A rental firm hires out crop-spraying drones to farms and contractors. It needs a battery multirotor that carries ten litres of liquid and sprays downward in flight. Hirers are trained for a day, land on rough tracks and brush hedges. The firm's own fitters repair the aircraft between hires with hand tools, so a damaged arm should come off without stripping the body.

The drone travels in a van with its rotors fitted. It works in dust, rain and crop chemicals, and is rinsed after use. Packs are changed in the field without tools.

This is a mid-priced product: cost matters, but less than days lost to repair. The maker builds light farm equipment. It cannot make or cut carbon fibre, and tooling for large hollow parts must stay cheap.

| Item | Target or limit |
|---|---|
| Yearly volume | 2,000 |
| Liquid | 10 litres, 10 kg |
| Take-off mass, tank full | 25 kg at most |
| Hover at that mass | 12 min per charge |
| Full thrust | at least 1.5 times take-off weight |
| Size in flight | 2.0 x 2.0 m, 0.8 m high at most |
| Size in the van | 0.9 x 0.9 m at most |
| Spray rate | at least 4 L/min |
| Level landing | 3 times take-off weight |
| Sideways knock | 50 N at a motor, 20 N at a nozzle |
| Packs, already stocked | 22.2 V, 16 Ah, 210 x 84 x 73 mm, 2.0 kg; charged singly |
| Filler | takes DIN 61 canister caps |
| Environment | rain, dust, crop chemicals |

# The design

**What ten litres asks of the rotors**

At 25 kg each of four rotors lifts 61 N in hover. I size the structure for 143 N per rotor, 2.3 times that. Ten of the 25 kg are liquid, so the aircraft has a budget of 15 kg with its packs.

Six rotors would give some redundancy. Inside the 2.0 m square, with 40 mm gaps between discs, they can be about 650 mm across: 1.99 m² of disc. Four 800 mm rotors give 2.01 m² in a 1.80 m square, with two fewer arms, motors and folds to repair. I take four, each 708 mm from the centre. Neighbouring shafts are 1,001 mm apart, which leaves 201 mm between discs.

**Two packs, in series**

Ideal hover power is 61 N x 7.05 m/s = 430 W per rotor. With blade, motor and controller losses I allow 3,500 W in all. Twelve minutes needs 700 Wh, and two stocked packs hold 710 Wh. In series they give 44.4 V and 79 A in hover; in parallel the leads would carry 158 A. Full thrust takes about 2,360 W at each shaft. At 87 % efficiency and the 50.4 V of full packs the four draw 215 A, under the 250 A fuse.

The packs lie side by side on the tank and slide out sideways between the legs, the rear one first. Each has its own anti-spark plug, so it can be charged alone. The twin socket on a rear leg is also the only isolator.

**Motors without gears**

With a blade figure of merit of 0.65, hover needs about 2.2 N m near 2,950 rpm and full thrust about 5 N m at 4,500 rpm. A bought 81 x 20 mm outrunner set, rated at 2.5 N m and 5 N m peak, drives the propeller directly. A gearbox would allow a smaller motor, but adds wear and a seal at each arm end.

Two 12 x 24 x 6 mm bearings carry a hardened shaft. Its head takes the lift from the bell, and a circlip passes it through the inner rings to the upper bearing. The controller is screwed to the pod's aluminium cover, and the same four screws hold the spray rod's holder.

**Folding past the tank**

Folding the arms down would swing each nozzle, 257 mm below the arm axis, inward from the fold at 370 mm to about 113 mm from the centre. The pump and its hoses crowd that space, close under the tank. So the arms fold level, all the same way round, through 140 degrees. Each pod lands on a rest on the next arm's root.

One-piece propellers still fail: a folded pod stands 290 mm and 102 mm off the two centre lines, so even at its best angle an 800 mm propeller reaches 463 mm, or 926 mm across the aircraft. The blades therefore pivot 45 mm from the shaft and fold back along the arm.

**The fold carries the lift**

Lift puts 143 N x 338 mm = 48 N m into the fold. The halves turn on an 8 mm shoulder screw 34 mm beside the tube's axis, with a 46 mm barrel between two knuckles. Across knuckle centres 55 mm apart the couple is about 0.9 kN. Webs lead it to the top and bottom of each sleeve. I estimate 1.1 degrees of give, to be tested.

A sprung hook locks the fold. Its 6 degree face is self-locking, draws the halves together and takes up wear. Disc springs pinch the joint with 950 N, so that an unlatched arm stays where it is put.

The outer arm is 6061-T6 tube, 40 x 1 mm. At its inner rivet holes it bends under 143 N x 293 mm = 42 N m, about 37 MPa. Carbon would be lighter, but this shop can't work it.

**A thin body with replaceable roots**

Four arm roots are bolted between two 1.5 mm plates of 7075-T6, 58 mm apart. At full thrust each arm loads each plate with 143 N x 568 mm / 59.5 mm = 1.4 kN. Trusses carry shear between the plates, and four posts steady the upper one against buckling. A single moulded hub would need a large tool and would be scrapped for one broken root.

**Splayed legs round a moulded tank**

The tank is 386 mm wide. Vertical legs under a body 340 mm across would leave no room for it, so the legs lean out 20 degrees to a 680 mm track. The filler stands behind the body, where a can reaches it with the packs in place. The lowest point is a sump, from which the pump draws.

The tank is rotationally moulded in HDPE with a 2.5 mm wall. Blow moulding is faster, but its tool is hard to justify at 2,000 a year. Threaded inserts sit in blind pockets, so no screw pierces the wall.

**Spray lines across the fold**

A bought diaphragm pump rated at 5 L/min feeds a flow meter, then three tees and four 8 mm hoses. Each nozzle hangs under a rotor, whose wash carries the spray down. The hose crosses the fold in a bow beneath the pivot, and the electrical leads keep two loose turns inside the root, so folding pulls neither.

**How the pieces are made**

- Roots, hinges, blades and gear fittings are injection moulded in PA6-GF30, with draft. Hinge bores are finished by machining.
- Pods and bells are die cast in A380, then machined where tube, motor base, shaft and magnet ring fit.
- Plates and brackets are laser cut; legs, skids and arms are sawn tube.
- The canopy is moulded in ASA for sun and rain.
- Stators, magnet rings, controllers, packs, pump, nozzles, radars, navigation units and the motor switch are bought.

**Building and repairing it**

The power board, trusses and roots go on the lower plate, then the upper plate and legs. The tank enters from the front before the cross tubes close the gear. Arms, hoses and electronics follow, then canopy, propellers and packs.

To change an arm, the fitter lifts the canopy, unplugs the supply and throttle leads, takes out the root's foam plug, parts the hose at its coupling, cuts its two ties on the tube, opens the latch and draws the shoulder screw. Tube, pod and hinge half are bonded and riveted, so they are replaced together. Hand tools do all this, and the body's plates stay bolted.

**Check against the brief**

- *Volume:* met; the moulds and dies suit 2,000 a year. The slowest, the tank's, has about an hour for each of 8 tanks a working day and needs about half that. Cost: not costed; parts, assembly and tooling, above all the canopy's large mould, must be priced before release.
- *Liquid:* to be tested. I estimate that the tank is brim-full at 10.3 litres, a thin margin, because air stays above the tail's roof.
- *Take-off mass:* missed. With metal where carbon would serve, I estimate 17.2 kg empty, so 27.2 kg full. Within 25 kg it carries 7.8 litres. Before release the empty aircraft must lose 2.2 kg. Carbon tubes and body plates, bought ready cut in the same sizes, would save only about 0.8 kg; the other 1.4 kg must come off elsewhere, or the buyer must agree to 7.8 litres a flight.
- *Hover time:* missed. At 25 kg, 710 Wh / 3,500 W gives 12.2 min with no reserve. At 27.2 kg power rises to about 3,970 W, which gives 10.7 min. Getting back to 25 kg restores the 12.2 min only if the 3,500 W holds, which must be measured in hover. As the packs are fixed, a reserve calls for larger rotors, for which the 2.0 m square has room; their motors and fold have to be worked out before release, and the weight they add must come off on top of the 2.2 kg.
- *Thrust:* to be tested on a low pack. The 143 N needs a full one. At 44.4 V I expect 4,050 rpm and 116 N, or 4 x 116 / 267 = 1.7 times the estimated weight.
- *Size in flight:* met, 1.80 x 1.80 m and 706 mm high, within 2.0 x 2.0 m and 800 mm.
- *Size in the van:* met, about 790 mm across the folded blades, where 900 mm is allowed.
- *Spray rate:* the pump's rating meets it, 5 L/min against 4; flow at four nozzles is to be tested.
- *Landing:* to be tested. At 27.2 kg, shared evenly, a front leg takes 200 N, and bends at its cross tube under 200 N x sin 20° x 156 mm = 10.7 N m, 40 MPa. The moulded sockets and a landing on one skid need trials.
- *Knocks:* to be tested. 50 N at a motor puts 50 x 338 / 34 = 500 N on the latch. 20 N at a nozzle's tip bends its rod at the holder with 20 N x 159 mm = 3.2 N m, about 12 MPa; the plastic holder and nozzle stem need the trial more.
- *Packs and filler:* met. Two packs take 210 x 168 mm of a 256 x 169 mm tray, with just over 80 mm of height under the hoses for their 73 mm, and straps and plugs open by hand. The filler has a DIN 61 neck, S60 x 6.
- *Rain, dust and chemicals:* to be tested. Seals close the pods, arms and canopy.

There is no stop button. The motors are disarmed by radio, and hirers must be taught to pull the battery plugs before touching a rotor. That isn't enough: until the plugs are out, a radio command could start a rotor beside the hand. So a latching switch on the front left leg holds the motors off whatever the radio says. Its knob is 901 - 294 = 607 mm in from the discs' outer edge and about 330 mm below them, within the 700 mm or so that a hirer kneeling outside can reach; short hirers must try it. Larger rotors could fill the 2.0 m square and make this 1,000 - 294 = 706 mm, which is too far, so the switch's place must be settled again with them.

The flight controller starts the motors only if both contacts of the switch agree that it is on. Once they run it ignores the switch, so that no fault there can stop a rotor in flight. Running motors are stopped by radio alone. If the link is lost, the flight controller must land and stop them itself; how it does so has to be settled and proved before release. So hirers must also be taught the order: stop the rotors by radio, turn the switch off from outside the discs, and only then reach in for the plugs.

The model doesn't have the changes to mass and rotors yet: it still shows the 17.2 kg empty aircraft with 800 mm rotors and their present motors and fold.

design.py (build123d, millimetres) builds the pieces and their assembly, and ends with product, the parts list, where each made piece names the folder of its shop programs. Its other words: bodies: what moves as one, the first standing still; joins: how the copies of a body hold; joints: a tree, each at 0 in the pose drawn; stops: copies that meet at the end of a range; springs: their two ends; cables: drawn only; order: each copy with the way it comes from, and how far; show: about six seconds of the product at work; carries: the load of its use; yearly: how many are made in a year; spec: the ratings, loads, sizes and flows of such a product; drives: what moves each axis; tools: tool points with their payload; balances: it walks, flies, swims or balances. Part 1 of 4:

FILE: design.py
"""Four-arm 10-litre spraying drone. The nose points to -y."""
import functools
import math

from build123d import *


# ---- Layout
MOTOR_R = 708                      # centre to each rotor shaft
ARM_Z = 540                        # arm axis above the floor
ARM_ANGLES = {"front right": 315, "front left": 225, "rear left": 135, "rear right": 45}
BLADE_ANGLES = (42, 330, 268, 340)
DRAFT = 0.7
M3_CLEAR, M4_CLEAR, M5_CLEAR = 3.4, 4.5, 5.5

# ---- Centre body
PLATE_T, PLATE_GAP = 1.5, 58
LOWER_Z = ARM_Z - PLATE_GAP / 2 - PLATE_T
UPPER_Z = ARM_Z + PLATE_GAP / 2
DECK_Z = UPPER_Z + PLATE_T
BODY_HALF, BODY_CORNER = 170, 180  # to a side and to a corner face of the octagon
UPPER_INSET, PLATE_FILLET = 10, 8
TRUSS_T, TRUSS_HALF, TRUSS_WAIST, TRUSS_END, TRUSS_BRACE = 8, 52, 4, 17, 3  # two posts and a diagonal take the shear between the plates
SIDE_POST, END_POST = (150, TRUSS_HALF), (TRUSS_HALF, 145)
WINDOW_AT, WINDOW_SIZE = 58, (56, 22)       # cable ways in the upper plate
ACCESS_R, ACCESS_SIZE = 98, (56, 48)  # the arms' plugs and bungs go in through the upper plate
RELIEF_AT, RELIEF_SIZE = (0, 106), (84, 44)  # lightening hole behind the flight controller
NOTCH_W, NOTCH_DEPTH = 30, 12      # the leads of camera and status lamp rise to the deck here
GROMMET_HOLE = 22
GROMMETS = [(-125, 0), (125, 0), (0, 125)]
WHIP_AT, WHIP_HOLE = (50, -120), 6.2
MAST_X, MAST_D, MAST_L = 187, 8, 178
MAST_FLAT, MAST_FLAT_L = 3.2, 14   # from the axis; the flats at both ends lie in one plane and give the compass its heading
MAST_TAB = (45, 17)                # half widths of the tab's root and end
MAST_FOOT_D, MAST_FOOT_T, MAST_BOSS_D, MAST_BOSS_H, MAST_SEAT, MAST_PCD, MAST_SCREW_IN = 28, 5, 16, 18, 8.1, 22, 10
BOARD_SIZE, BOARD_T, BOARD_HOLES, BOARD_LIFT = (100, 100), 2.4, (80, 42), 8  # with its posts and one truss out it slides out sideways
BOARD_POST_D, BOARD_POST_L = 6, PLATE_GAP - BOARD_LIFT - BOARD_T  # they keep the upper plate from buckling under thrust
ARM_SOCKET_R, AUX_SOCKET_R, INLET_AT = 60, 48, (-38, 9)
INLET_DRILL = 5.5                  # for 6 AWG
XT60_PINS, XT30_PINS = (14, 7.2, 2.7), (10, 5, 1.9)  # behind the mouth, pitch, hole
GASKET_T, GASKET_FITTED, GASKET_W = 3, 1.9, 7
CANOPY_Z = LOWER_Z + PLATE_T + GASKET_FITTED
CANOPY_WALL, CANOPY_EDGE, CANOPY_DRAFT = 1.8, 6, 2
CANOPY_SHOULDER, CANOPY_H, ROOF_HALF, ROOF_CORNER = 59, 105, 88, 106
WELL_D = 10
NOSE_Z, CAMERA_SCREW_X, LAMP_X, TAIL_HOLE = 32, 22, 40, 20
NOSE_HOLE = 11                     # behind the camera; it passes the plug on the camera's lead
LENS_R, LENS_H, LENS_WALL, USB_WINDOW = 25, 7, 2, (11, 6)  # tail lamp

# ---- Arm root: x runs outward from the canopy's corner face
ROOT_IN, ROOT_STRAIGHT, ROOT_OUT, SPIGOT_L = -72, 10, 117, 38
ROOT_D, ROOT_NECK_D, ROOT_WALL = 50, 46, 2.4
ROOT_BOLTS_X, ROOT_BOLT_Y, ROOT_BOSS_D = (-60, -20), 34, 11
ROOT_WEB_HALF = 20                 # side webs between the bosses
REST_X, REST_T, REST_SHELF, REST_LEAD, REST_DEPTH = 97, 3.6, 8, (12, 5), 8  # the L that takes the next arm's pod when it is folded
SEAL_D, SEAL_X, SEAL_LIP, SEAL_BORE, SEAL_SQUEEZE = 56, (-7, 6), 6, 48.4, 0.4

# ---- Fold: x runs outward from the butting faces
FOLD_R, PIVOT_Y, FOLD_ANGLE = 370, -34, 140
TUBE_D, TUBE_WALL, TUBE_SEAT = 40, 1, 40.1
SLEEVE_D, INNER_L, OUTER_L, TUBE_STOP = 47.6, FOLD_R - BODY_CORNER - ROOT_OUT, 54, 4
BARREL_D, PIVOT_BORE, BARREL_HALF, FORK_GAP, FORK_HALF = 18, 8, 23, 23.1, 32.2
LEAD_IN = 0.6
PIVOT_D, PIVOT_L, PIVOT_HEAD, PIVOT_THREAD = 7.97, 70, (13, 5.5, 4), (6, 11)  # ISO 7379
DISCS_D, PIVOT_WASHER_T = 16, 1.6  # four discs DIN 2093 A 16 pinch the fork on the barrel with 950 N
DISCS_H = PIVOT_L - 2 * FORK_HALF - PIVOT_WASHER_T
EAR_T, HORN_OUT = 3.5, 8.7         # horns take the lift's couple from the knuckles to the top and bottom of each sleeve
INNER_HORN_L, INNER_HORN_T, INNER_HORN_SLOPE = 54, (5, 3.4), 13
OUTER_HORN_L, OUTER_HORN_T, OUTER_HORN_SLOPE = 44, (4.3, 3.1), 6
SPIGOT_PLAY = 0.2                  # spigot and tube are bonded in their sockets with epoxy
INNER_RIVET_X, OUTER_RIVET_X, RIVET_ANGLES = -60, 45, (150, 330)
RIVET_D, RIVET_HOLE, RIVET_HEAD, RIVET_BULB = 4, 4.1, (8, 1.3), (5.6, 3.5)
BUNG_T, BUNG_GRIP, BUNG_X = 10, 0.3, (-71, -72)  # in the root and in the tube at the pod
ARM_LEADS, LEAD_R = ((250, 4.5), (290, 4.5), (90, 3)), 8  # angle in the arm and diameter of plus, minus and throttle
TWIST_X, TWIST_Z, TWIST_R = 28, 7.5, 3           # plus and minus make half a turn about each other behind the board's plug
COIL_X, COIL_PITCH, COIL_R = -34, 92, 15         # their slack for the fold
CATCH_L, CATCH_W, CATCH_Z, CATCH_GUIDE = 18, 5, 36, (4.5, 7.5)
LATCH_PIN, LATCH_T, LATCH_ANGLE, LATCH_BORE = (11, 33), 8, 14, 4.1  # the pin lies on the hook's line of pull, so that no load lifts it
WEDGE, HOOK_LAND, OVERTRAVEL = 6, 1.5, 4  # the hook is a self-locking wedge that draws the faces together, with 4 degrees to spare for wear
LATCH_UNDER, LATCH_TOP, LATCH_TAIL, HOOK_T, HOOK_Z, RAMP_Z = 39, 49, 31, 8, 30, 41
STOP_Z = LATCH_UNDER - LATCH_PIN[0] * math.tan(math.radians(OVERTRAVEL))
CHEEK_T, CHEEK_GAP, CHEEK_TOP = 3.2, 8.4, 42
SPRING_X, SPRING_D, SPRING_WIRE, SPRING_Z, SPRING_L, SPRING_FREE = 25, 6, 0.9, 22.5, 21.5, 27.5
SPRING_POCKET = 6.4

# ---- Motor pod: on the rotor shaft, z from the arm axis
POD_D, POD_WALL, POD_BOTTOM, POD_TOP, POD_DECK = 98, 1.6, -29, 18, 3.2
SOCKET_D, SOCKET_END, SOCKET_STOP, SOCKET_WAY, SOCKET_WAY_Z = 44, -119, -52, 34, -1.5
POD_RIVETS_X = (-108, -93)
COVER_PCD, COVER_BOSS_D, COVER_T = 89, 6, 2
POD_GASKET_T, POD_GASKET_FITTED, POD_GASKET_BORE = 1, 0.85, 78
COVER_Z = POD_BOTTOM - POD_GASKET_FITTED - COVER_T
DECK_HOLE, PHASE_Y, PHASE_HOLE = 21.5, -34, 18                    # the phase plug passes its hole
GUARD_R, GUARD_W, GUARD_ANGLES, GUARD_POST_D, GUARD_POST_L, RAIL_T = 70, 13, (-57, -19, 19, 57), 6, 74, 2
BEACON_X, BEACON_HOLE = -33, 8
TUBE_L = MOTOR_R + SOCKET_STOP - FOLD_R - TUBE_STOP

# ---- Motor
BASE_Z, BASE_D, BASE_T, BASE_PCD, BASE_NECK_D = 17, 46, 6, 38, 32
BEARING_BORE, BEARING_D, BEARING_W, BEARING_RING = 12, 24, 6, 15.8  # 6901
BEARING_SEAT = 24.02               # H7: the upper ring is bonded, the lower one slides under its spring
BEARING_FLOAT, PRELOAD_H = 0.3, 1.2
BEARING_SPAN, SPACER_WALL, BASE_LIP, BASE_LIP_D = 14.7, 1.5, 1.5, 21.5
STATOR_Z, STATOR_H, STATOR_D, STATOR_BORE, SLOTS = 27, 20, 81, 29, 36
YOKE_D, YOKE_T, YOKE_Z, MAGNET_T, MAGNETS = 90, 1.5, (26, 49), 2.5, 40
BELL_D, BELL_Z, BELL_TOP, BELL_T = 94, 20, 56, 2.4
BELL_BOSS_D, BELL_BOSS_T, BELL_HUB_D = 34, 6.5, 15.6
VENT_D, VENT_PCD, VENTS = 15, 64, 10
SHAFT_HEAD, SHAFT_PRESS, SHAFT_SEAT, SHAFT_END = (17.98, 3), 12.03, 12.005, 13  # f6 in the hub, s6 in the bell, k5 in the bearings
SHAFT_BORE, SHAFT_DRILLED, END_FLOAT = 9, 38, 0.1                   # blind, so that no rain runs into the pod
CLIP_GROOVE, CLIP_D, CLIP_T = 9, 18.5, 1.1                          # DIN 6799
SHIM_D, SHIM_PLAY, SHIM_T = 18, 0.1, 0.5                            # DIN 988: it sets the circlip below the base's face, so that it slides on from the side
BEARING_LOW = BASE_Z + BEARING_FLOAT
BEARING_TOP = BEARING_LOW + 2 * BEARING_W + BEARING_SPAN

# ---- Propeller: blades are paired to 0.1 g and trimmed at the tip; bell and propeller are each balanced to G 6.3
ROTOR_R, BLADE_PIVOT = 400, 45
HUB_T, HUB_D, HUB_END_D, HUB_WAIST, HUB_PCD, HUB_BORE = 4, 36, 22, 14, 26, 18
HUB_SPACER_D, HUB_SPACER_BORE = 32, 20
EYE_D, EYE_H, EYE_BORE, WASHER_D, WASHER_T = 25, 12.3, 8.2, 22, 1
BUSH_D, WAVE_GAP = 8, 0.7          # the bolt clamps the plates on the bush; a wave washer brakes the blade
HUB_GAP = WAVE_GAP + EYE_H + WASHER_T
BLADE_Z = BELL_TOP + HUB_T + WAVE_GAP + EYE_H / 2
BLADE_SWING = (-98, 136)           # from the bell to the hub's spacer
BLADE_EDGE = 0.9
# From the pivot: station, leading edge, chord, thickness, pitch angle, height of the leading edge
BLADE_ROWS = [(2, 10.5, 22, 5.4, 0, -0.5),  # a solid root is no thicker than the mould allows
              (22, 12, 31, 5.4, 4, 0.5), (45, 17, 50, 5.4, 15, 4.5), (75, 21, 72, 5.2, 19, 8.5), (130, 22, 70, 4.8, 14, 8.5),
              (200, 20, 58, 4, 10, 10), (270, 16, 45, 3.2, 8, 15), (325, 10, 31, 2.4, 7, 20), (345, 6, 22, 2, 6.5, 21),
              (ROTOR_R - BLADE_PIVOT, 1, 11, 1.6, 6.5, 21)]

# ---- Drop rod and nozzle: z from the arm axis
GEAR_D, GEAR_WALL, GEAR_SEAT, GEAR_SEAT_L, FITTING_D = 20, 1, 20.1, 36, 27
HOLDER_D, HOLDER_T, HOLDER_L, HOLDER_PCD = 46, 3, 66, 36
ROD_TOP, ROD_END = COVER_Z - HOLDER_L + GEAR_SEAT_L, -160
ROD_SCREW_IN, ROD_CLEAR, ROD_PILOT = 12, 3.2, 2.3
NOZZLE_L, VALVE_DROP, INLET_DROP, INLET_Y, CAP_L = 65, 39, 10, 19, 32

# ---- Landing gear: places on a leg are measured up from the skid's axis
SKID_X, SKID_L, LEG_Y, LEG_LEAN = 340, 624, 80, 20
FOOT_D, FOOT_BORE, FOOT_L, PLUG_H = 32, 19.3, 178, 5
SKID_Z = FOOT_D / 2
TEE_L, TEE_STEM, TEE_BOLT, PAD_D, PAD_Z = 56, 44, 30, 9, 14
FLANGE_T, SOCKET_L, SOCKET_BOLT = 4, 46, 30
CLAMP_Z, CLAMP_L, CLAMP_W, CLAMP_BOLT = 321, 30, 28, 18
CLAMP_RIB_X, CLAMP_RIB_SPLAY, CLAMP_FILLET = -40, 20, 1.5  # two ribs carry the shelf out to the tank's ledge
CROSS_Z, CROSS_END = (163, 107), 15
CROSS_TEE_L, CROSS_STEM, CROSS_EAR, CROSS_EAR_T, SPLIT = 56, 50, (-42, 18), 4, 0.3
PEG_X, PEG_D, PEG_L, PEG_HOLE = -30, 4, 3, 4.2  # pegs in the tees hold the cross tubes
SADDLE_PLAY = 0.2
SADDLE_T, SADDLE_RISE, SADDLE_FOOT, SADDLE_W, SADDLE_HOLE, SADDLE_SLIT = 8, 13, 5, 43, 17, 2
BRACKET_T = 2
RADAR_X, RADAR_PLATE, RADAR_SADDLE, RADAR_HOLE = (160, 185), (110, 72), 44, 24
RADAR_RELIEF = 40
PLUG_Z, PLUG_PLATE, PLUG_SADDLE, PLUG_SCREWS = 424, (72, 44), 25, [(-8, 17), (8, -3)]
METER_X, METER_TIES = -165, (-215, -120)
LEAD_TIE_X, LEAD_TIE_Z, TIED_LEAD_D = 126, 364, 4.5  # on the rear cross tube and on the rear left leg
SWITCH_Z, SWITCH_SIZE = 262, (34, 24, 30)  # on the front left leg, which no folded nozzle comes near; out from the leg, across and along it

# ---- Tank: rows run through the centres of its rounded edges: z, half width, front, back, corner (and the back's, if it differs)
TANK_WALL, TANK_EDGE, TANK_PARTING = 2.5, 8, 345
TANK_BELLY = [(248, 94, -112, -30, 16), (288, 150, -128, -14, 24), (TANK_PARTING, 158, -142, -4, 28), (383, 140, -134, -8, 22)]
TANK_WINGS = [(333, 183, -92, 92, 6), (TANK_PARTING, 185, -94, 94, 6), (386, 136, -86, 38, 6)]
TANK_KEEL = [(214, 24, 38, 70, 6), (236, 38, -100, 76, 8), (336, 46, -108, 84, 8)]  # it drains to the sump
TANK_SUMP = [(208, 56, 56, 88, 6), (338, 60, 53, 91, 6)]
TANK_LOBE, LOBE_X = [(221, 22, -108, -62, 5), (272, 37, -116, -46, 5)], 50
TANK_CHIN = [(252, 72, -158, -96, 6), (TANK_PARTING, 92, -163, -80, 6)]
TANK_NOSE = [(272, 69, -157, -126, 4), (TANK_PARTING, 106, -238, -122, 34, 4), (400, 98, -231, -124, 32, 4)]
TANK_CREST = [(350, 66, -233, -174, 5), (440, 63, -227, -180, 5)]
# The air above the tail's roof has no way to the filler, so that the tank is brim-full with 10.3 litres.
# The vent valve sits in that air, on the crest's back: it stays shut under the filler's head of 9 mbar, and lets warmed air out at 12.
VENT_Z, VENT_HOLE, VENT_BORE, VENT_HEAD = 430, 8, 3, (16, 5)
TANK_TAIL = [(270, 40, 70, 192, 6), (TANK_PARTING, 44, 66, 252, 6, 20), (358, 43, 66, 251, 6, 20)]
NECK_Y, NECK_D, NECK_TOP, NECK_PITCH = 208, 60, 452, 6  # DIN 61 canister neck S60 x 6
FILLER_D, FILLER_TOP = 72, 426
TANK_CAP_WALL, TANK_CAP_H, CAP_RIBS = 2.5, 20, 12
CAP_SEAL_D, CAP_SEAL_BORE, CAP_SEAL_T, CAP_SEAL_FITTED = 59.6, 49, 2, 1.7
STRAINER_RIM, STRAINER_D = 1, 53   # sunk in the neck, inside the seal
OUTLET_Y, OUTLET_HOLE, MOUTH_D = 72, 20, 50
POCKET_D, POCKET_L, BOSS_ROUND = 7.2, 11.5, 3  # the inserts sit in blind pockets, moulded on pins, so that none pierces the wall
INSERT_D, INSERT_L, INSERT_FLANGE = POCKET_D + 0.04, 10, 2.5
LEDGE_Z, TANK_TOP = TANK_WINGS[0][0] - TANK_EDGE, TANK_WINGS[-1][0] + TANK_EDGE
SUMP_Z, PUMP_SEAT_Z = TANK_SUMP[0][0] - TANK_EDGE, TANK_TAIL[0][0] - TANK_EDGE
LUG_X = 174
PACK = (210, 84, 73)
TRAY_Y, TRAY_L, TRAY_T, TRAY_HOLES, TRAY_WINDOW = -22, 256, 2.5, (236, 100), (180, 124)
STRAP_X, STRAP_W, STRAP_T = 62, 25, 1.2
TRAY_Z = TANK_TOP + INSERT_FLANGE
PUMP_Y, PUMP_DROP, PUMP_PLATE, PUMP_PLATE_HOLES, PUMP_HOLES = 148, 29, (72, 82), (56, 68), (48, 30)

# ---- Hoses
HOSE_D, FEED_D, TIE_W, TIE_T = 8, 12, 4.8, 1.2
TIES_R = (294, 436, 572)
HOSE_BOW, BOW_WAY = (28, -21, -51), (1.1, 0.5)  # the hose crosses the fold under the pivot's nut, so that folding doesn't pull it
COUPLING_AT, COUPLING_DIP, COUPLING_L = (654, 8, -66), 36, 36

UP, DOWN = (0, 0, 1), (0, 0, -1)
CUT = Mode.SUBTRACT
ON_FLOOR = (Align.CENTER, Align.CENTER, Align.MIN)


def sin(angle):
    return math.sin(math.radians(angle))


def cos(angle):
    return math.cos(math.radians(angle))


def tan(angle):
    return math.tan(math.radians(angle))


def ring_of(pcd, count, start=45):
    return [(pcd / 2 * cos(start + 360 * k / count), pcd / 2 * sin(start + 360 * k / count)) for k in range(count)]


def corners(x, y):
    return [(x, y), (-x, y), (-x, -y), (x, -y)]


def grid(size):
    return corners(size[0] / 2, size[1] / 2)


def leg_x(z):
    return SKID_X - (z - SKID_Z) * tan(LEG_LEAN)


def up_leg(z):
    return (z - SKID_Z) / cos(LEG_LEAN)


def on_plate(x, y, angle):
    """A point of an arm root, seen on the plates."""
    return ((BODY_CORNER + x) * cos(angle) - y * sin(angle), (BODY_CORNER + x) * sin(angle) + y * cos(angle))


def folded(x, y):
    """A point of a folded arm, from its butting faces, seen on the next arm's root."""
    y -= PIVOT_Y
    return -(PIVOT_Y - x * sin(FOLD_ANGLE) + y * cos(FOLD_ANGLE)) - BODY_CORNER, FOLD_R + x * cos(FOLD_ANGLE) + y * sin(FOLD_ANGLE)


def sleeve_r(x):
    return SLEEVE_D / 2 - abs(x) * tan(DRAFT)


ROOT_HOLES = [on_plate(x, side * ROOT_BOLT_Y, angle) for angle in ARM_ANGLES.values() for x in ROOT_BOLTS_X for side in (-1, 1)]
POSTS = corners(*SIDE_POST) + corners(*END_POST)
WHIPS = [(side * WHIP_AT[0], WHIP_AT[1]) for side in (-1, 1)]
SOCKET_HOLES = [*(on_plate(x, -ROOT_BOLT_Y, 45) for x in ROOT_BOLTS_X), SIDE_POST]  # of the rear right leg
LEG_START, LEG_END = 11.5, up_leg(LOWER_Z) - SOCKET_L + GEAR_SEAT_L
GUARD_POSTS = [(GUARD_R * cos(a), GUARD_R * sin(a)) for a in GUARD_ANGLES]
LUG_INSERTS = [(x, y, LEDGE_Z) for x, y in corners(LUG_X, LEG_Y)]
TRAY_INSERTS = [(x, TRAY_Y + y, TANK_TOP) for x, y in grid(TRAY_HOLES)]
PUMP_INSERTS = [(x, PUMP_Y + y, PUMP_SEAT_Z) for x, y in grid(PUMP_PLATE_HOLES)]


# ---- Sketches and features that many pieces share

def outline(points, plane=Plane.XY):
    """A closed sketch; a corner's third number is its radius."""
    with BuildSketch(plane) as sketch:
        Polygon(*[p[:2] for p in points], align=None)
        for x, y, radius in [p for p in points if len(p) == 3]:
            fillet(sketch.vertices().sort_by_distance((x, y, 0))[0], radius)
    return sketch.sketch


def octagon(half, corner, radius=None):
    flat = corner * math.sqrt(2) - half
    points = [(half, flat), (flat, half), (-flat, half), (-half, flat), (-half, -flat), (-flat, -half), (flat, -half), (half, -flat)]
    return [(*p, radius) for p in points] if radius else points


def rod(d, start, end, end_d=None, mode=Mode.ADD):
    """A round boss or hole between two points, tapered if end_d is given."""
    way = Vector(end) - Vector(start)
    plane = Plane(start, z_dir=way)
    add(Solid.make_cone(d / 2, end_d / 2, way.length, plane) if end_d else Solid.make_cylinder(d / 2, way.length, plane), mode=mode)


def holes(d, points, z0, z1):
    if points:
        add([Solid.make_cylinder(d / 2, z1 - z0, Plane((x, y, z0))) for x, y in points], mode=CUT)


def blind_hole(d, at, way, depth, drill=None, drilled=None):
    """A drilled hole with its point; if tapped, d is the thread and the drill goes on to drilled."""
    at, way, drill, drilled = Vector(at), Vector(way), drill or d, drilled or depth
    points = [(0, 0), (d / 2, 0), (d / 2, depth), *([(drill / 2, depth), (drill / 2, drilled)] if drill < d else []), (0, drilled + drill / 2 / tan(59))]
    plane = Plane(at, z_dir=way)
    revolve(outline(points, Plane(at, x_dir=plane.x_dir, z_dir=-plane.y_dir)), Axis(at, way), mode=CUT)


def turned(points, mode=Mode.ADD):
    """Revolves (radius, z) points about z."""
    revolve(outline(points, Plane.XZ), Axis.Z, mode=mode)


def lead_in(d, at, way):
    """A chamfer at the mouth of a bore that runs along way."""
    rod(d + 2 * LEAD_IN, at, Vector(at) + Vector(way) * LEAD_IN, d, CUT)


def rib_x(*rows):
    """A drafted rib along x through rows of x, y0, y1, z0, z1."""
    loft([outline([(y0, z0), (y1, z0), (y1, z1), (y0, z1)], Plane.YZ.offset(x)) for x, y0, y1, z0, z1 in rows], ruled=True)


def flat_rib(points, x, thickness):
    """A rib across x with a (y, z) outline, that thins downward from z = 0."""
    low = min(z for _, z in points)
    half = (thickness / 2, thickness / 2 + low * tan(DRAFT))
    with BuildPart(mode=Mode.PRIVATE) as rib:
        extrude(outline(points, Plane.YZ.offset(x)), thickness, both=True)
        extrude(outline([(x - half[0], 0), (x - half[1], low), (x + half[1], low), (x + half[0], 0)], Plane.XZ), 200, both=True, mode=Mode.INTERSECT)
    return rib.part


def rib_z(angle, *rows):
    """A drafted radial rib through rows of z, inner radius, outer radius, thickness."""
    loft([outline([(a, -t / 2), (b, -t / 2), (b, t / 2), (a, t / 2)], Plane.XY.rotated((0, 0, angle)).offset(z)) for z, a, b, t in rows], ruled=True)


def faceted(sections, radius):
    """A body of flat facets through (z, points), grown by the radius of its edges."""
    with BuildPart() as body:
        loft([outline(points, Plane.XY.offset(z)) for z, points in sections], ruled=True)
        offset(amount=radius)
    return body.part


# ---- Centre body

MAST_HOLES = [(MAST_X, side * MAST_PCD / 2) for side in (-1, 1)]


def make_lower_plate():
    edge = octagon(BODY_HALF + 1, BODY_CORNER + 1, PLATE_FILLET)
    tab_end, (wide, half) = MAST_X + MAST_FOOT_D / 2 + 1, MAST_TAB
    tab = [(BODY_HALF + 1, -wide, PLATE_FILLET), (tab_end, -half, PLATE_FILLET), (tab_end, half, PLATE_FILLET), (BODY_HALF + 1, wide, PLATE_FILLET)]
    with BuildPart() as plate:
        extrude(outline(edge + tab), PLATE_T, dir=UP)
        holes(M4_CLEAR, ROOT_HOLES + POSTS, 0, PLATE_T)
        holes(M3_CLEAR, grid(BOARD_HOLES) + MAST_HOLES, 0, PLATE_T)
        holes(WHIP_HOLE, WHIPS, 0, PLATE_T)
        holes(GROMMET_HOLE, GROMMETS, 0, PLATE_T)
    return plate.part


def make_upper_plate():
    with BuildPart() as plate:
        extrude(outline(octagon(BODY_HALF - UPPER_INSET, BODY_CORNER - UPPER_INSET, PLATE_FILLET)), PLATE_T, dir=UP)
        with BuildSketch():
            with PolarLocations(WINDOW_AT, 4):
                SlotOverall(*WINDOW_SIZE, rotation=90)
            with PolarLocations(ACCESS_R, 4, 45):
                SlotOverall(*ACCESS_SIZE)
            with Locations(RELIEF_AT):
                SlotOverall(*RELIEF_SIZE)
            with GridLocations(0, 2 * (BODY_HALF - UPPER_INSET), 1, 2):
                RectangleRounded(NOTCH_W, 2 * NOTCH_DEPTH, 6)
        extrude(amount=PLATE_T, mode=CUT)
        holes(M4_CLEAR, ROOT_HOLES + POSTS, 0, PLATE_T)
        holes(M3_CLEAR, grid(BOARD_HOLES), 0, PLATE_T)
    return plate.part


POST_THREADS = {3: (2.5, 9, 11), 4: (3.3, 11, 14)}  # tap drill, depth of thread, depth drilled
POST_CHAMFER = 0.4


def post(d, length, thread):
    drill, depth, drilled = POST_THREADS[thread]
    with BuildPart() as body:
        Cylinder(d / 2, length, align=ON_FLOOR)
        chamfer(body.edges().filter_by(GeomType.CIRCLE), POST_CHAMFER)
        blind_hole(thread, (0, 0, 0), UP, depth, drill, drilled)
        blind_hole(thread, (0, 0, length), DOWN, depth, drill, drilled)
    return body.part


TRUSS_HOLES = [((x, y, TRUSS_T / 2), (0, way, 0)) for x in (-TRUSS_HALF, TRUSS_HALF) for y, way in ((-PLATE_GAP / 2, 1), (PLATE_GAP / 2, -1))]


def make_side_truss(drilled=True):
    """Lies flat about its middle: x along the body's side and y up."""
    drill, depth, deep = POST_THREADS[4]
    rise = PLATE_GAP - TRUSS_T
    with BuildPart() as truss:
        with BuildSketch():
            with GridLocations(2 * TRUSS_HALF, 0, 2, 1):
                Rectangle(TRUSS_WAIST, PLATE_GAP)
            with GridLocations(2 * TRUSS_HALF, PLATE_GAP - TRUSS_END, 2, 2):
                Rectangle(TRUSS_T, TRUSS_END)
            Rectangle(math.hypot(2 * TRUSS_HALF, rise), TRUSS_BRACE, rotation=math.degrees(math.atan2(rise, 2 * TRUSS_HALF)))
        extrude(amount=TRUSS_T)
        for at, way in TRUSS_HOLES if drilled else []:
            blind_hole(4, at, way, depth, drill, deep)
    return truss.part


def make_board_post():
    return post(BOARD_POST_D, BOARD_POST_L, 3)


def make_mast():
    with BuildPart() as mast:
        Cylinder(MAST_D / 2, MAST_L, align=ON_FLOOR)
        with Locations((MAST_FLAT, 0, 0), (MAST_FLAT, 0, MAST_L)):
            Box(MAST_D, MAST_D, 2 * MAST_FLAT_L, align=(Align.MIN, Align.CENTER, Align.CENTER), mode=CUT)
    return mast.part


def make_mast_foot():
    with BuildPart() as foot:
        turned([(MAST_SEAT / 2, 0), (MAST_FOOT_D / 2, 0), (MAST_FOOT_D / 2, MAST_FOOT_T), (MAST_BOSS_D / 2, MAST_FOOT_T), (MAST_BOSS_D / 2, MAST_BOSS_H), (MAST_SEAT / 2, MAST_BOSS_H)])
        lead_in(MAST_SEAT, (0, 0, MAST_BOSS_H), DOWN)
        holes(3, ring_of(MAST_PCD, 2, 90), 0, MAST_FOOT_T)
        rod(3, (0, 0, MAST_SCREW_IN), (MAST_BOSS_D, 0, MAST_SCREW_IN), mode=CUT)
    return foot.part


def make_guard_post():
    return post(GUARD_POST_D, GUARD_POST_L, 3)


def socket_pins(radius, angle, pins):
    r, half = radius - pins[0], pins[1] / 2
    return [(r * cos(angle) - y * sin(angle), r * sin(angle) + y * cos(angle)) for y in (-half, half)]


INLETS = [(INLET_AT[0], side * INLET_AT[1]) for side in (1, -1)]
ARM_PINS = [socket_pins(ARM_SOCKET_R, angle, XT60_PINS) for angle in ARM_ANGLES.values()]
AUX_PINS = [socket_pins(AUX_SOCKET_R, angle, XT30_PINS) for angle in (90, 270)]


def make_distribution_board():
    with BuildPart() as board:
        with BuildSketch():
            RectangleRounded(*BOARD_SIZE, 6)
            with Locations(*grid(BOARD_HOLES)):
                Circle(1.6, mode=CUT)
        extrude(amount=BOARD_T)
        for d, points in ((INLET_DRILL, INLETS), (XT60_PINS[2], sum(ARM_PINS, [])), (XT30_PINS[2], sum(AUX_PINS, []))):
            holes(d, points, 0, BOARD_T)
    return board.part


def canopy_skin(inset=0.0):
    lean = tan(CANOPY_DRAFT)
    walls = [(z, octagon(BODY_HALF - CANOPY_EDGE - z * lean, BODY_CORNER - CANOPY_EDGE - z * lean)) for z in (-10, CANOPY_SHOULDER)]
    return faceted([*walls, (CANOPY_H - CANOPY_EDGE, octagon(ROOF_HALF - 3, ROOF_CORNER - 3))], CANOPY_EDGE - inset)


def arch(plane, grow=0.0):
    """The opening round an arm root, its sides drafted; the origin is on the arm's axis."""
    r, foot = SEAL_D / 2 + grow, CANOPY_Z - ARM_Z
    side = (r * cos(CANOPY_DRAFT), r * sin(CANOPY_DRAFT))
    wide = side[0] + (side[1] - foot) * tan(CANOPY_DRAFT)
    with BuildSketch(plane) as sketch:
        with BuildLine():
            ThreePointArc(side, (0, r), (-side[0], side[1]))
            Polyline((-side[0], side[1]), (-wide, foot), (wide, foot), side)
        make_face()
    return sketch.sketch


def corner_plane(angle):
    return Plane((BODY_CORNER * cos(angle), BODY_CORNER * sin(angle), ARM_Z - CANOPY_Z), x_dir=(-sin(angle), cos(angle), 0), z_dir=(cos(angle), sin(angle), 0))


def wall_plane(side):
    """On the canopy's nose (-1) or tail (1) wall, z outward."""
    return Plane((0, side * (BODY_HALF - NOSE_Z * tan(CANOPY_DRAFT)), NOSE_Z), x_dir=(-side, 0, 0), z_dir=(0, side * cos(CANOPY_DRAFT), sin(CANOPY_DRAFT)))


WALL_HOLES = [(-1, 0, NOSE_HOLE), (-1, CAMERA_SCREW_X, M3_CLEAR), (-1, -CAMERA_SCREW_X, M3_CLEAR), (1, 0, TAIL_HOLE)]
WELL_Z = DECK_Z - CANOPY_Z


def make_canopy(drilled=True):
    with BuildPart() as canopy:
        add(canopy_skin())
        add(canopy_skin(CANOPY_WALL), mode=CUT)
        for x, y in corners(*SIDE_POST):  # screw wells
            rod(WELL_D + 2 * CANOPY_WALL, (x, y, WELL_Z), (x, y, WELL_Z + 25), WELL_D + 2 * CANOPY_WALL + 1)
        add(canopy_skin(), mode=Mode.INTERSECT)
        for x, y in corners(*SIDE_POST):
            rod(WELL_D, (x, y, WELL_Z + CANOPY_WALL), (x, y, WELL_Z + 25), WELL_D + 1, CUT)
        holes(M4_CLEAR, corners(*SIDE_POST), WELL_Z, WELL_Z + CANOPY_WALL)
        split(bisect_by=Plane.XY)
        for angle in ARM_ANGLES.values():
            extrude(arch(corner_plane(angle)), 8, both=True, mode=CUT)
        for side, x, d in WALL_HOLES if drilled else []:
            wall = wall_plane(side)
            rod(d, wall.from_local_coords((x, 0, 1)), wall.from_local_coords((x, 0, -4)), mode=CUT)
    return canopy.part


def make_canopy_gasket():
    with BuildPart() as gasket:
        extrude(outline(octagon(BODY_HALF + 1, BODY_CORNER + 1, PLATE_FILLET)), GASKET_T, dir=UP)
        extrude(outline(octagon(BODY_HALF + 1 - GASKET_W, BODY_CORNER + 1 - GASKET_W, 3)), GASKET_T, dir=UP, mode=CUT)
    return gasket.part


def make_tail_lens():
    with BuildPart() as lens:
        extrude(outline([(*p, 4) for p in ring_of(2 * LENS_R, 6, 0)]), LENS_H, dir=UP, taper=8)
        extrude(outline([(*p, 2) for p in ring_of(2 * (LENS_R - LENS_WALL / cos(30)), 6, 0)]), LENS_H - LENS_WALL, dir=UP, taper=8, mode=CUT)
        with BuildSketch():
            RectangleRounded(*USB_WINDOW, 2)
        extrude(amount=LENS_H, mode=CUT)
    return lens.part


# ---- Arms

def spigot_r(depth):
    return TUBE_D / 2 - depth * tan(DRAFT)


ROOT_BORE = [(ROOT_IN, ROOT_D / 2 - ROOT_WALL + 0.5), (ROOT_STRAIGHT, ROOT_D / 2 - ROOT_WALL - 0.4), (ROOT_OUT - 6, ROOT_NECK_D / 2 - ROOT_WALL),
             (ROOT_OUT - 1, spigot_r(0) - ROOT_WALL), (ROOT_OUT + SPIGOT_L, spigot_r(SPIGOT_L) - ROOT_WALL)]
ROOT_RIVET_X = FOLD_R + INNER_RIVET_X - BODY_CORNER
RIVET_WAYS = [Vector(0, cos(angle), sin(angle)) for angle in RIVET_ANGLES]
FOLDED_POD = folded(MOTOR_R - FOLD_R, 0)
REST_Y, REST_Z = FOLDED_POD[1] - GUARD_R - GUARD_W / 2, COVER_Z - 0.3
REST_TIP = (REST_Y + REST_SHELF + REST_LEAD[0], REST_Z - REST_LEAD[1])
REST_TOP = [(ROOT_NECK_D / 2 - 1, 0), (ROOT_NECK_D / 2 + 2, 0), (REST_Y - 0.2, REST_Z + REST_DEPTH), (REST_Y, REST_Z), (REST_Y + REST_SHELF, REST_Z), REST_TIP]


def rivet_holes(x):
    for way in RIVET_WAYS:
        rod(RIVET_HOLE, (x, 0, 0), Vector(x, 0, 0) + way * (SLEEVE_D / 2 + 1), mode=CUT)


def make_arm_root(drilled=True):
    end, half = ROOT_OUT + SPIGOT_L, PLATE_GAP / 2
    lean = half * tan(DRAFT)
    with BuildPart() as root:
        revolve(outline([(ROOT_IN, 0), (ROOT_IN, ROOT_D / 2), (ROOT_STRAIGHT, ROOT_D / 2), (ROOT_OUT, ROOT_NECK_D / 2), (ROOT_OUT, spigot_r(0)),
                         (end - 1, spigot_r(SPIGOT_L - 1)), (end, spigot_r(SPIGOT_L) - 0.6), (end, 0)]), Axis.X)
        for x in ROOT_BOLTS_X:  # cross walls and bosses that bear on the plates
            with BuildSketch():
                with Locations((x, 0)):
                    Rectangle(ROOT_WALL, 2 * ROOT_BOLT_Y)
            extrude(amount=half, both=True, taper=DRAFT)
            for y in (-ROOT_BOLT_Y, ROOT_BOLT_Y):
                for z in (-half, half):
                    rod(ROOT_BOSS_D, (x, y, 0), (x, y, z), ROOT_BOSS_D - 2 * lean)
        for y in (-ROOT_BOLT_Y, ROOT_BOLT_Y):  # webs that keep the bosses upright under thrust
            with BuildSketch():
                with Locations((sum(ROOT_BOLTS_X) / 2, y)):
                    Rectangle(ROOT_BOLTS_X[1] - ROOT_BOLTS_X[0], ROOT_WALL + 0.4)
            extrude(amount=ROOT_WEB_HALF, both=True, taper=DRAFT)
            for x in ROOT_BOLTS_X:
                for z in (-half, half):
                    rod(M4_CLEAR - 0.2, (x, y, 0), (x, y, z), M4_CLEAR - 0.2 + 2 * lean, CUT)
        add(flat_rib([*REST_TOP, (REST_TIP[0] - 0.2, REST_Z - REST_DEPTH), (REST_Y - REST_DEPTH, REST_Z - REST_DEPTH), (6, 1 - ROOT_NECK_D / 2), (6, 0)], REST_X, REST_T))
        revolve(outline([(ROOT_IN, 0), *ROOT_BORE, (end, 0)]), Axis.X, mode=CUT)
        if drilled:
            rivet_holes(ROOT_RIVET_X)
    return root.part


def make_root_seal():
    with BuildPart() as seal:
        extrude(arch(Plane.XY.offset(SEAL_X[0]), SEAL_SQUEEZE), SEAL_X[1] - SEAL_X[0], dir=UP)
        rod(SEAL_D - 1, (0, 0, SEAL_X[1]), (0, 0, SEAL_X[1] + SEAL_LIP), ROOT_D + 3)
        holes(SEAL_BORE, [(0, 0)], SEAL_X[0], SEAL_X[1] + SEAL_LIP)
    return seal.part


CORED_PIVOT = PIVOT_BORE - 0.4


def knuckle(z0, z1):
    r = BARREL_D / 2
    points = [(0, z0), (r - LEAD_IN, z0), (r, z0 + LEAD_IN), (r, z1 - LEAD_IN), (r - LEAD_IN, z1), (0, z1)]
    revolve(outline(points, Plane.XZ.offset(-PIVOT_Y)), Axis((0, PIVOT_Y, 0), UP))


def horn(up, z, slope, *rows):
    """A drafted web from a knuckle at height z down to the sleeve, through rows of x, y0, y1, thickness."""
    loft([outline([(y, up * (z - (y - PIVOT_Y) * tan(slope) + face * t / 2)) for y, face in ((y0, -1), (y1, -1), (y1, 1), (y0, 1))], Plane.YZ.offset(x)) for x, y0, y1, t in rows], ruled=True)


def wedge_x(z):
    """The face on which the hook draws the catch."""
    return -CATCH_L - (CATCH_Z - z) * tan(WEDGE)


def make_inner_hinge(machined=True):
    mouth = 2 * spigot_r(0) + SPIGOT_PLAY
    with BuildPart() as hinge:
        for y0, y1 in ((-CATCH_W / 2, CATCH_W / 2), CATCH_GUIDE):  # the catch, and beside it the rib that lifts the hook as it swings in
            rib_x((0, y0, y1, 21, CATCH_Z + 0.3), (wedge_x(21), y0 + 0.3, y1 - 0.3, 21, CATCH_Z))
        split(bisect_by=Plane((wedge_x(CATCH_Z), 0, CATCH_Z), z_dir=(cos(WEDGE), 0, -sin(WEDGE))))
        rod(SLEEVE_D, (0, 0, 0), (-INNER_L, 0, 0), 2 * sleeve_r(INNER_L))
        for up in (-1, 1):
            knuckle(*sorted((up * FORK_GAP, up * FORK_HALF)))
            horn(up, (FORK_GAP + FORK_HALF) / 2, INNER_HORN_SLOPE, (0, PIVOT_Y - HORN_OUT, -1, INNER_HORN_T[0]), (-INNER_HORN_L, -14, -2, INNER_HORN_T[1]))
        rod(mouth, (-INNER_L, 0, 0), (-INNER_L + SPIGOT_L + 1, 0, 0), 2 * spigot_r(SPIGOT_L + 1) + SPIGOT_PLAY, CUT)
        rod(2 * spigot_r(SPIGOT_L + 1) + SPIGOT_PLAY, (-INNER_L + SPIGOT_L + 1, 0, 0), (0, 0, 0), TUBE_D + 1, CUT)
        holes(PIVOT_BORE if machined else CORED_PIVOT, [(0, PIVOT_Y)], -FORK_HALF, FORK_HALF)
        if machined:
            lead_in(PIVOT_BORE, (0, PIVOT_Y, FORK_HALF), DOWN)
            rivet_holes(INNER_RIVET_X)
    return hinge.part


def make_outer_hinge(machined=True):
    cheek, horn_z = CHEEK_GAP / 2, BARREL_HALF - OUTER_HORN_T[0] / 2 - 1
    with BuildPart() as hinge:
        rod(SLEEVE_D, (0, 0, 0), (OUTER_L, 0, 0), 2 * sleeve_r(OUTER_L))
        knuckle(-BARREL_HALF, BARREL_HALF)
        extrude(outline([(PIVOT_Y, -horn_z), (-10, -horn_z), (-10, horn_z), (PIVOT_Y, horn_z)], Plane.YZ), EAR_T, dir=(1, 0, 0))
        for side in (-1, 1):
            horn(side, horn_z, OUTER_HORN_SLOPE, (0, PIVOT_Y - HORN_OUT, -8, OUTER_HORN_T[0]), (OUTER_HORN_L, -16.5, -9, OUTER_HORN_T[1]))
            rib_x((0, side * cheek, side * (cheek + CHEEK_T), 21, CHEEK_TOP),
                  (LATCH_PIN[0] + 7, side * (cheek + 0.2), side * (cheek + CHEEK_T - 0.2), 21, CHEEK_TOP - 0.3),
                  (LATCH_TAIL, side * (cheek + 0.35), side * (cheek + CHEEK_T - 0.35), 21, CATCH_Z - 1))
        extrude(outline([(-cheek - 1, 21), (cheek + 1, 21), (cheek + 1, STOP_Z), (-cheek - 1, STOP_Z)], Plane.YZ), EAR_T, dir=(1, 0, 0))  # the latch's stop
        rod(TUBE_D - 2 * TUBE_WALL - 0.2, (0, 0, 0), (TUBE_STOP, 0, 0), TUBE_D - 2 * TUBE_WALL, CUT)
        holes(PIVOT_BORE if machined else CORED_PIVOT, [(0, PIVOT_Y)], -FORK_HALF, FORK_HALF)
        if machined:
            rod(TUBE_SEAT, (TUBE_STOP, 0, 0), (OUTER_L, 0, 0), mode=CUT)
            rod(TUBE_SEAT, (OUTER_L - 0.5, 0, 0), (OUTER_L, 0, 0), TUBE_SEAT + 1, CUT)
            lead_in(PIVOT_BORE, (0, PIVOT_Y, BARREL_HALF), DOWN)
            rivet_holes(OUTER_RIVET_X)
            rod(LATCH_BORE, (LATCH_PIN[0], -10, LATCH_PIN[1]), (LATCH_PIN[0], 10, LATCH_PIN[1]), mode=CUT)
            holes(SPRING_POCKET, [(SPRING_X, 0)], SPRING_Z, SLEEVE_D / 2)
        else:
            rod(TUBE_SEAT - 1.2, (TUBE_STOP, 0, 0), (OUTER_L, 0, 0), TUBE_SEAT - 0.2, CUT)
    return hinge.part


def make_latch(drilled=True):
    """Lies flat: x along the arm and y up, from its pin."""
    px, pz = LATCH_PIN
    tip, heel_z = wedge_x(HOOK_Z), 27
    heel = px + (EAR_T - px + (pz - heel_z) * sin(LATCH_ANGLE)) / cos(LATCH_ANGLE)  # meets the stop when the hook is clear
    points = [(tip - HOOK_T, LATCH_TOP, 2), (tip - HOOK_T, RAMP_Z), (tip - HOOK_LAND, HOOK_Z), (tip, HOOK_Z), (wedge_x(LATCH_UNDER), LATCH_UNDER), (heel, LATCH_UNDER), (heel, heel_z),
              (px + 6, heel_z, 5), (px + 6, LATCH_UNDER, 1), (LATCH_TAIL, LATCH_UNDER, 1), (LATCH_TAIL, LATCH_TOP, 2)]
    with BuildPart() as latch:
        extrude(outline([(p[0] - px, p[1] - pz, *p[2:]) for p in points]), LATCH_T, dir=UP)
        if drilled:
            holes(LATCH_BORE, [(0, 0)], 0, LATCH_T)
            blind_hole(SPRING_POCKET, (SPRING_X - px, LATCH_UNDER - pz, LATCH_T / 2), (0, 1, 0), SPRING_Z + SPRING_L - LATCH_UNDER)
    return latch.part


def tube(d, wall, length, across=(), along=(0, 1, 0)):
    """Along z from 0; across: (z, diameter) of holes through both walls."""
    with BuildPart() as body:
        with BuildSketch():
            Circle(d / 2)
            Circle(d / 2 - wall, mode=CUT)
        extrude(amount=length)
        for z, hole in across:
            rod(hole, Vector(0, 0, z) - Vector(along) * d, Vector(0, 0, z) + Vector(along) * d, mode=CUT)
    return body.part


def make_latch_spring():
    return tube(SPRING_D, SPRING_WIRE, SPRING_L)


TUBE_HOLES = [(z, RIVET_HOLE) for z in (OUTER_RIVET_X - TUBE_STOP, *(TUBE_L + x - SOCKET_STOP for x in POD_RIVETS_X))]


def make_arm_tube():
    return tube(TUBE_D, TUBE_WALL, TUBE_L, TUBE_HOLES)


# ---- Motor pod

POD_ROOM = [(0, POD_BOTTOM), (POD_D / 2 - POD_WALL, POD_BOTTOM), (POD_D / 2 - POD_WALL - 0.5, POD_TOP - POD_DECK), (0, POD_TOP - POD_DECK)]


def make_motor_pod(machined=True):
    r, roof = POD_D / 2, POD_TOP - POD_DECK
    with BuildPart() as pod:
        turned([(0, POD_BOTTOM), (r + POD_BOTTOM * tan(DRAFT), POD_BOTTOM), (r, 0), (r - POD_TOP * tan(1), POD_TOP, 1), (0, POD_TOP)])
        rod(SOCKET_D, (SOCKET_END, 0, 0), (-r / 2, 0, 0))
        rod(BELL_D + 1.5, (0, 0, POD_TOP), (0, 0, SOCKET_D), BELL_D + 3, CUT)  # room for the bell
        turned(POD_ROOM, CUT)
        for k, (x, y) in enumerate(ring_of(COVER_PCD, 4)):  # bosses, webbed to the wall
            rod(COVER_BOSS_D, (x, y, POD_BOTTOM), (x, y, roof), COVER_BOSS_D + 1.4)
            rib_z(45 + 90 * k, (POD_BOTTOM, COVER_PCD / 2, r - 1, COVER_BOSS_D - 0.2), (roof, COVER_PCD / 2, r - 1, COVER_BOSS_D + 1.2))
        rod(SOCKET_WAY, (SOCKET_STOP, 0, SOCKET_WAY_Z), (-r + 9, 0, SOCKET_WAY_Z), SOCKET_WAY - 1, CUT)
        rod(DECK_HOLE, (0, 0, roof), (0, 0, POD_TOP), mode=CUT)
        rod(PHASE_HOLE + 0.4, (0, PHASE_Y, roof), (0, PHASE_Y, POD_TOP), PHASE_HOLE, CUT)
        if machined:
            rod(TUBE_SEAT, (SOCKET_END, 0, 0), (SOCKET_STOP, 0, 0), mode=CUT)
            rod(TUBE_SEAT + 1, (SOCKET_END, 0, 0), (SOCKET_END + 0.5, 0, 0), TUBE_SEAT, CUT)
            holes(BASE_D + 0.1, [(0, 0)], BASE_Z, POD_TOP)
            holes(M4_CLEAR, ring_of(BASE_PCD, 4), roof, POD_TOP)
            for x, y in ring_of(COVER_PCD, 4):
                blind_hole(3, (x, y, POD_BOTTOM), UP, POST_THREADS[3][1], POST_THREADS[3][0], POST_THREADS[3][2])
            for x in POD_RIVETS_X:
                rivet_holes(x)
        else:
            rod(TUBE_SEAT - 0.6, (SOCKET_END, 0, 0), (SOCKET_STOP, 0, 0), TUBE_SEAT - 2.4, CUT)
    return pod.part


def guard_arc():
    with BuildSketch() as sketch:
        SlotArc(Edge.make_circle(GUARD_R, start_angle=GUARD_ANGLES[0], end_angle=GUARD_ANGLES[-1]), GUARD_W)
    return sketch.sketch


def make_pod_cover():
    end = GUARD_ANGLES[-1]
    with BuildPart() as cover:
        with BuildSketch():
            Circle(POD_D / 2)
            add(guard_arc())
            for angle in (-end, 0, end):  # spokes to the guard
                with Locations((GUARD_R / 2 * cos(angle), GUARD_R / 2 * sin(angle))):
                    Rectangle(GUARD_R, GUARD_W, rotation=angle)
        extrude(amount=COVER_T)
        holes(M3_CLEAR, ring_of(COVER_PCD, 4) + ring_of(HOLDER_PCD, 4) + GUARD_POSTS, 0, COVER_T)
        holes(BEACON_HOLE, [(BEACON_X, 0)], 0, COVER_T)
    return cover.part


def make_guard_rail():
    with BuildPart() as rail:
        extrude(guard_arc(), RAIL_T, dir=UP)
        holes(M3_CLEAR, GUARD_POSTS, 0, RAIL_T)
    return rail.part


def washer(d, bore, thickness, screws=()):
    with BuildPart() as ring:
        Cylinder(d / 2, thickness, align=ON_FLOOR)
        Hole(bore / 2)
        holes(M3_CLEAR, screws, 0, thickness)
    return ring.part


def make_pod_gasket():
    return washer(POD_D, POD_GASKET_BORE, POD_GASKET_T, ring_of(COVER_PCD, 4))


# ---- Motor and propeller

BASE_H = BEARING_TOP + BASE_LIP - BASE_Z
STATOR_SEAT = STATOR_BORE - 0.04
BASE_OUTSIDE = [(BASE_D / 2 - 0.4, 0), (BASE_D / 2, 0.4), (BASE_D / 2, BASE_T), (BASE_NECK_D / 2, BASE_T), (BASE_NECK_D / 2, STATOR_Z - BASE_Z),
                (STATOR_SEAT / 2, STATOR_Z - BASE_Z), (STATOR_SEAT / 2, BASE_H - 0.8), (STATOR_SEAT / 2 - 0.8, BASE_H)]
BASE_INSIDE = [(BEARING_SEAT / 2 + 0.5, 0), (BEARING_SEAT / 2, 0.5), (BEARING_SEAT / 2, BASE_H - BASE_LIP), (BASE_LIP_D / 2, BASE_H - BASE_LIP), (BASE_LIP_D / 2, BASE_H)]


def make_stator_base():
    with BuildPart() as base:
        turned(BASE_OUTSIDE + BASE_INSIDE[::-1])
        holes(4, ring_of(BASE_PCD, 4), 0, BASE_T)
    return base.part


SPACER_D, SPACER_L = BEARING_D - 0.1, BEARING_SPAN - PRELOAD_H
INNER_SPACER_D, INNER_SPACER_BORE = 15, BEARING_BORE + 0.2


def make_bearing_spacer():
    return washer(SPACER_D, BEARING_D - 2 * SPACER_WALL, SPACER_L)


def make_inner_spacer():  # it backs the upper inner ring while the shaft is pressed in, so that no force goes through the balls
    with BuildPart() as spacer:
        add(washer(INNER_SPACER_D, INNER_SPACER_BORE, BEARING_SPAN))
    return spacer.part


BELL_STOCK = 0.4  # the propeller's seat is faced square to the shaft's bore
YOKE_SEAT = YOKE_D + 0.06

def make_motor_bell(machined=True):
    r, under, boss = BELL_D / 2, BELL_TOP - BELL_T, BELL_TOP - BELL_BOSS_T
    if machined:
        hub, skirt = [(BEARING_BORE / 2, BELL_TOP), (BEARING_BORE / 2, BEARING_TOP)], [(YOKE_SEAT / 2, YOKE_Z[1]), (YOKE_SEAT / 2, BELL_Z + 0.4), (YOKE_SEAT / 2 + 0.4, BELL_Z)]
    else:
        hub, skirt = [(BEARING_BORE / 2 - 0.8, BELL_TOP), (BEARING_BORE / 2 - 0.4, BEARING_TOP - 0.4)], [(YOKE_SEAT / 2 - 0.9, YOKE_Z[1]), (YOKE_SEAT / 2 - 0.3, BELL_Z)]
    with BuildPart() as bell:
        turned([*hub, (BELL_HUB_D / 2, hub[1][1]), (BELL_HUB_D / 2 + 0.2, boss), (BELL_BOSS_D / 2, boss), (BELL_BOSS_D / 2 + 0.5, under),
                (YOKE_D / 2 - YOKE_T - 0.3, under), (YOKE_D / 2 - YOKE_T, YOKE_Z[1]), *skirt, (r, BELL_Z), (r - (BELL_TOP - BELL_Z) * tan(DRAFT), BELL_TOP, 1.5)])
        if not machined:
            turned([hub[0], (r - 2, BELL_TOP), (r - 2.4, BELL_TOP + BELL_STOCK), (hub[0][0], BELL_TOP + BELL_STOCK)])
        for k, (x, y) in enumerate(ring_of(VENT_PCD, VENTS, 0)):  # vents and the fan's vanes
            rod(VENT_D + 0.4, (x, y, under), (x, y, BELL_TOP + BELL_STOCK), VENT_D, CUT)
            rib_z((k + 0.5) * 360 / VENTS, (under - 2, BELL_BOSS_D / 2, YOKE_D / 2 - 6, 1.8), (under, BELL_BOSS_D / 2, YOKE_D / 2 - 5, 2.2))
        if machined:
            holes(3, ring_of(HUB_PCD, 4), boss, BELL_TOP)
    return bell.part


SHIM_Z = BEARING_LOW - SHIM_T
SHAFT_GROOVE = (SHIM_Z - END_FLOAT - CLIP_T, SHIM_Z - END_FLOAT + 0.05)


def make_motor_shaft():
    r, head = SHAFT_SEAT / 2, BELL_TOP + SHAFT_HEAD[1]
    with BuildPart() as shaft:
        turned([(0, SHAFT_END), (r - 0.6, SHAFT_END), (r, SHAFT_END + 0.6), (r, SHAFT_GROOVE[0]), (CLIP_GROOVE / 2, SHAFT_GROOVE[0]), (CLIP_GROOVE / 2, SHAFT_GROOVE[1]),
                (r, SHAFT_GROOVE[1]), (r, BEARING_TOP), (SHAFT_PRESS / 2, BEARING_TOP), (SHAFT_PRESS / 2, BELL_TOP), (SHAFT_HEAD[0] / 2, BELL_TOP), (SHAFT_HEAD[0] / 2, head - LEAD_IN),
                (SHAFT_HEAD[0] / 2 - LEAD_IN, head), (0, head)])
        blind_hole(SHAFT_BORE, (0, 0, head), DOWN, SHAFT_DRILLED)
    return shaft.part


HUB_PIVOTS = [(-BLADE_PIVOT, 0), (BLADE_PIVOT, 0)]
PIVOT_HOLE, COUNTERSINK_D = 5.1, 11.3  # ISO 10642 M5


def hub_blank():
    with BuildPart() as plate:
        with BuildSketch() as sketch:
            Circle(HUB_D / 2)
            Rectangle(2 * BLADE_PIVOT, HUB_WAIST)
            with Locations(*HUB_PIVOTS):
                Circle(HUB_END_D / 2)
            fillet(sketch.vertices().filter_by(lambda v: abs(abs(v.Y) - HUB_WAIST / 2) < 0.01), 6)
        extrude(amount=HUB_T)
    return plate.part


def make_hub_top_plate():
    """Plain on both faces: it seats on the bushes, and the nuts seat on it."""
    with BuildPart() as plate:
        add(hub_blank())
        holes(HUB_BORE, [(0, 0)], 0, HUB_T)
        holes(M3_CLEAR, ring_of(HUB_PCD, 4), 0, HUB_T)
        holes(PIVOT_HOLE, HUB_PIVOTS, 0, HUB_T)
    return plate.part


def make_hub_plate():
    """The lower plate: its reamed bore centres the propeller, and the bolts' heads are sunk in the face that lies on the bell."""
    with BuildPart() as plate:
        add(make_hub_top_plate())
        for x, y in HUB_PIVOTS:
            rod(COUNTERSINK_D, (x, y, 0), (x, y, (COUNTERSINK_D - PIVOT_HOLE) / 2), PIVOT_HOLE, CUT)
    return plate.part


def make_hub_spacer():
    return washer(HUB_SPACER_D, HUB_SPACER_BORE, HUB_GAP, ring_of(HUB_PCD, 4))


def chord_line(row):
    """The leading and the trailing edge of a blade section, as (y, z)."""
    _, lead, chord, _, pitch, rise = row
    return (lead, rise), (lead - chord * cos(pitch), rise - chord * sin(pitch))


def aerofoil(row):
    (y0, z0), (y1, z1) = chord_line(row)
    swell, camber = row[3] - BLADE_EDGE, min(0.5 + row[4] / 25, 0.8)
    shape = [(0, 0), (0.04, 0.45), (0.14, 0.85), (0.32, 1), (0.6, 0.8), (0.85, 0.36), (1, 0)]
    back, face = ([(y0 + (y1 - y0) * s, z0 + (z1 - z0) * s + way * (BLADE_EDGE / 2 + swell * share * h)) for s, h in shape] for way, share in ((1, camber), (-1, 1 - camber)))
    with BuildSketch(Plane.YZ.offset(row[0])) as sketch:
        with BuildLine():
            Spline(*back)
            Line(back[-1], face[-1])
            Spline(*face[::-1])
            Line(face[0], back[0])
        make_face()
    return sketch.sketch


EYE_GROOVE = (7.7, 9.7, 2.1)  # inner and outer radius, half the web


@functools.cache
def make_blade_ccw():
    inner, outer, web = EYE_GROOVE
    half = EYE_H / 2
    with BuildPart() as blade:
        loft([aerofoil(row) for row in BLADE_ROWS])
        turned([(0, -half), (EYE_D / 2 - 0.2, -half), (EYE_D / 2, 0), (EYE_D / 2 - 0.2, half), (0, half)])
        for up in (-1, 1):
            turned([(inner, up * half), (inner + 0.3, up * web), (outer - 0.3, up * web), (outer, up * half)], CUT)
            rod(EYE_BORE, (0, 0, 0), (0, 0, up * half), EYE_BORE + 0.15, CUT)
    return blade.part


def make_blade_cw():
    with BuildPart() as blade:
        add(make_blade_ccw())
        mirror(about=Plane.XZ, mode=Mode.REPLACE)
    return blade.part


# ---- Drop rod

HOLDER_SCREW_Z = ROD_SCREW_IN - HOLDER_L


def holder_r(z):
    return FITTING_D / 2 + z * tan(DRAFT)


def make_rod_holder(drilled=True):
    stop = GEAR_SEAT_L - HOLDER_L
    with BuildPart() as holder:
        turned([(GEAR_SEAT / 2 + 0.4, 0), (HOLDER_D / 2, 0), (HOLDER_D / 2 - 0.2, -HOLDER_T), (holder_r(-HOLDER_T), -HOLDER_T), (holder_r(-HOLDER_L), -HOLDER_L),
                (GEAR_SEAT / 2 + 0.5, -HOLDER_L), (GEAR_SEAT / 2, 0.5 - HOLDER_L), (GEAR_SEAT / 2, stop), (GEAR_SEAT / 2 - 1, stop)])
        for angle in range(0, 360, 90):
            rib_z(angle, (-HOLDER_T, GEAR_D / 2 + 2, HOLDER_D / 2 - 0.5, 2.6), (-10, GEAR_D / 2 + 2, HOLDER_D / 2 - 2, 2.4), (-16, GEAR_D / 2 + 2, FITTING_D / 2 + 0.5, 2.2))
        holes(M3_CLEAR, ring_of(HOLDER_PCD, 4), -HOLDER_T, 0)
        if drilled:
            rod(ROD_CLEAR, (0, -FITTING_D, HOLDER_SCREW_Z), (0, FITTING_D, HOLDER_SCREW_Z), mode=CUT)
    return holder.part


ROD_L = ROD_TOP - ROD_END
NOZZLE_SCREW_Z, ROD_BOLT_Z = ROD_SCREW_IN / 2, ROD_L - GEAR_SEAT_L + ROD_SCREW_IN
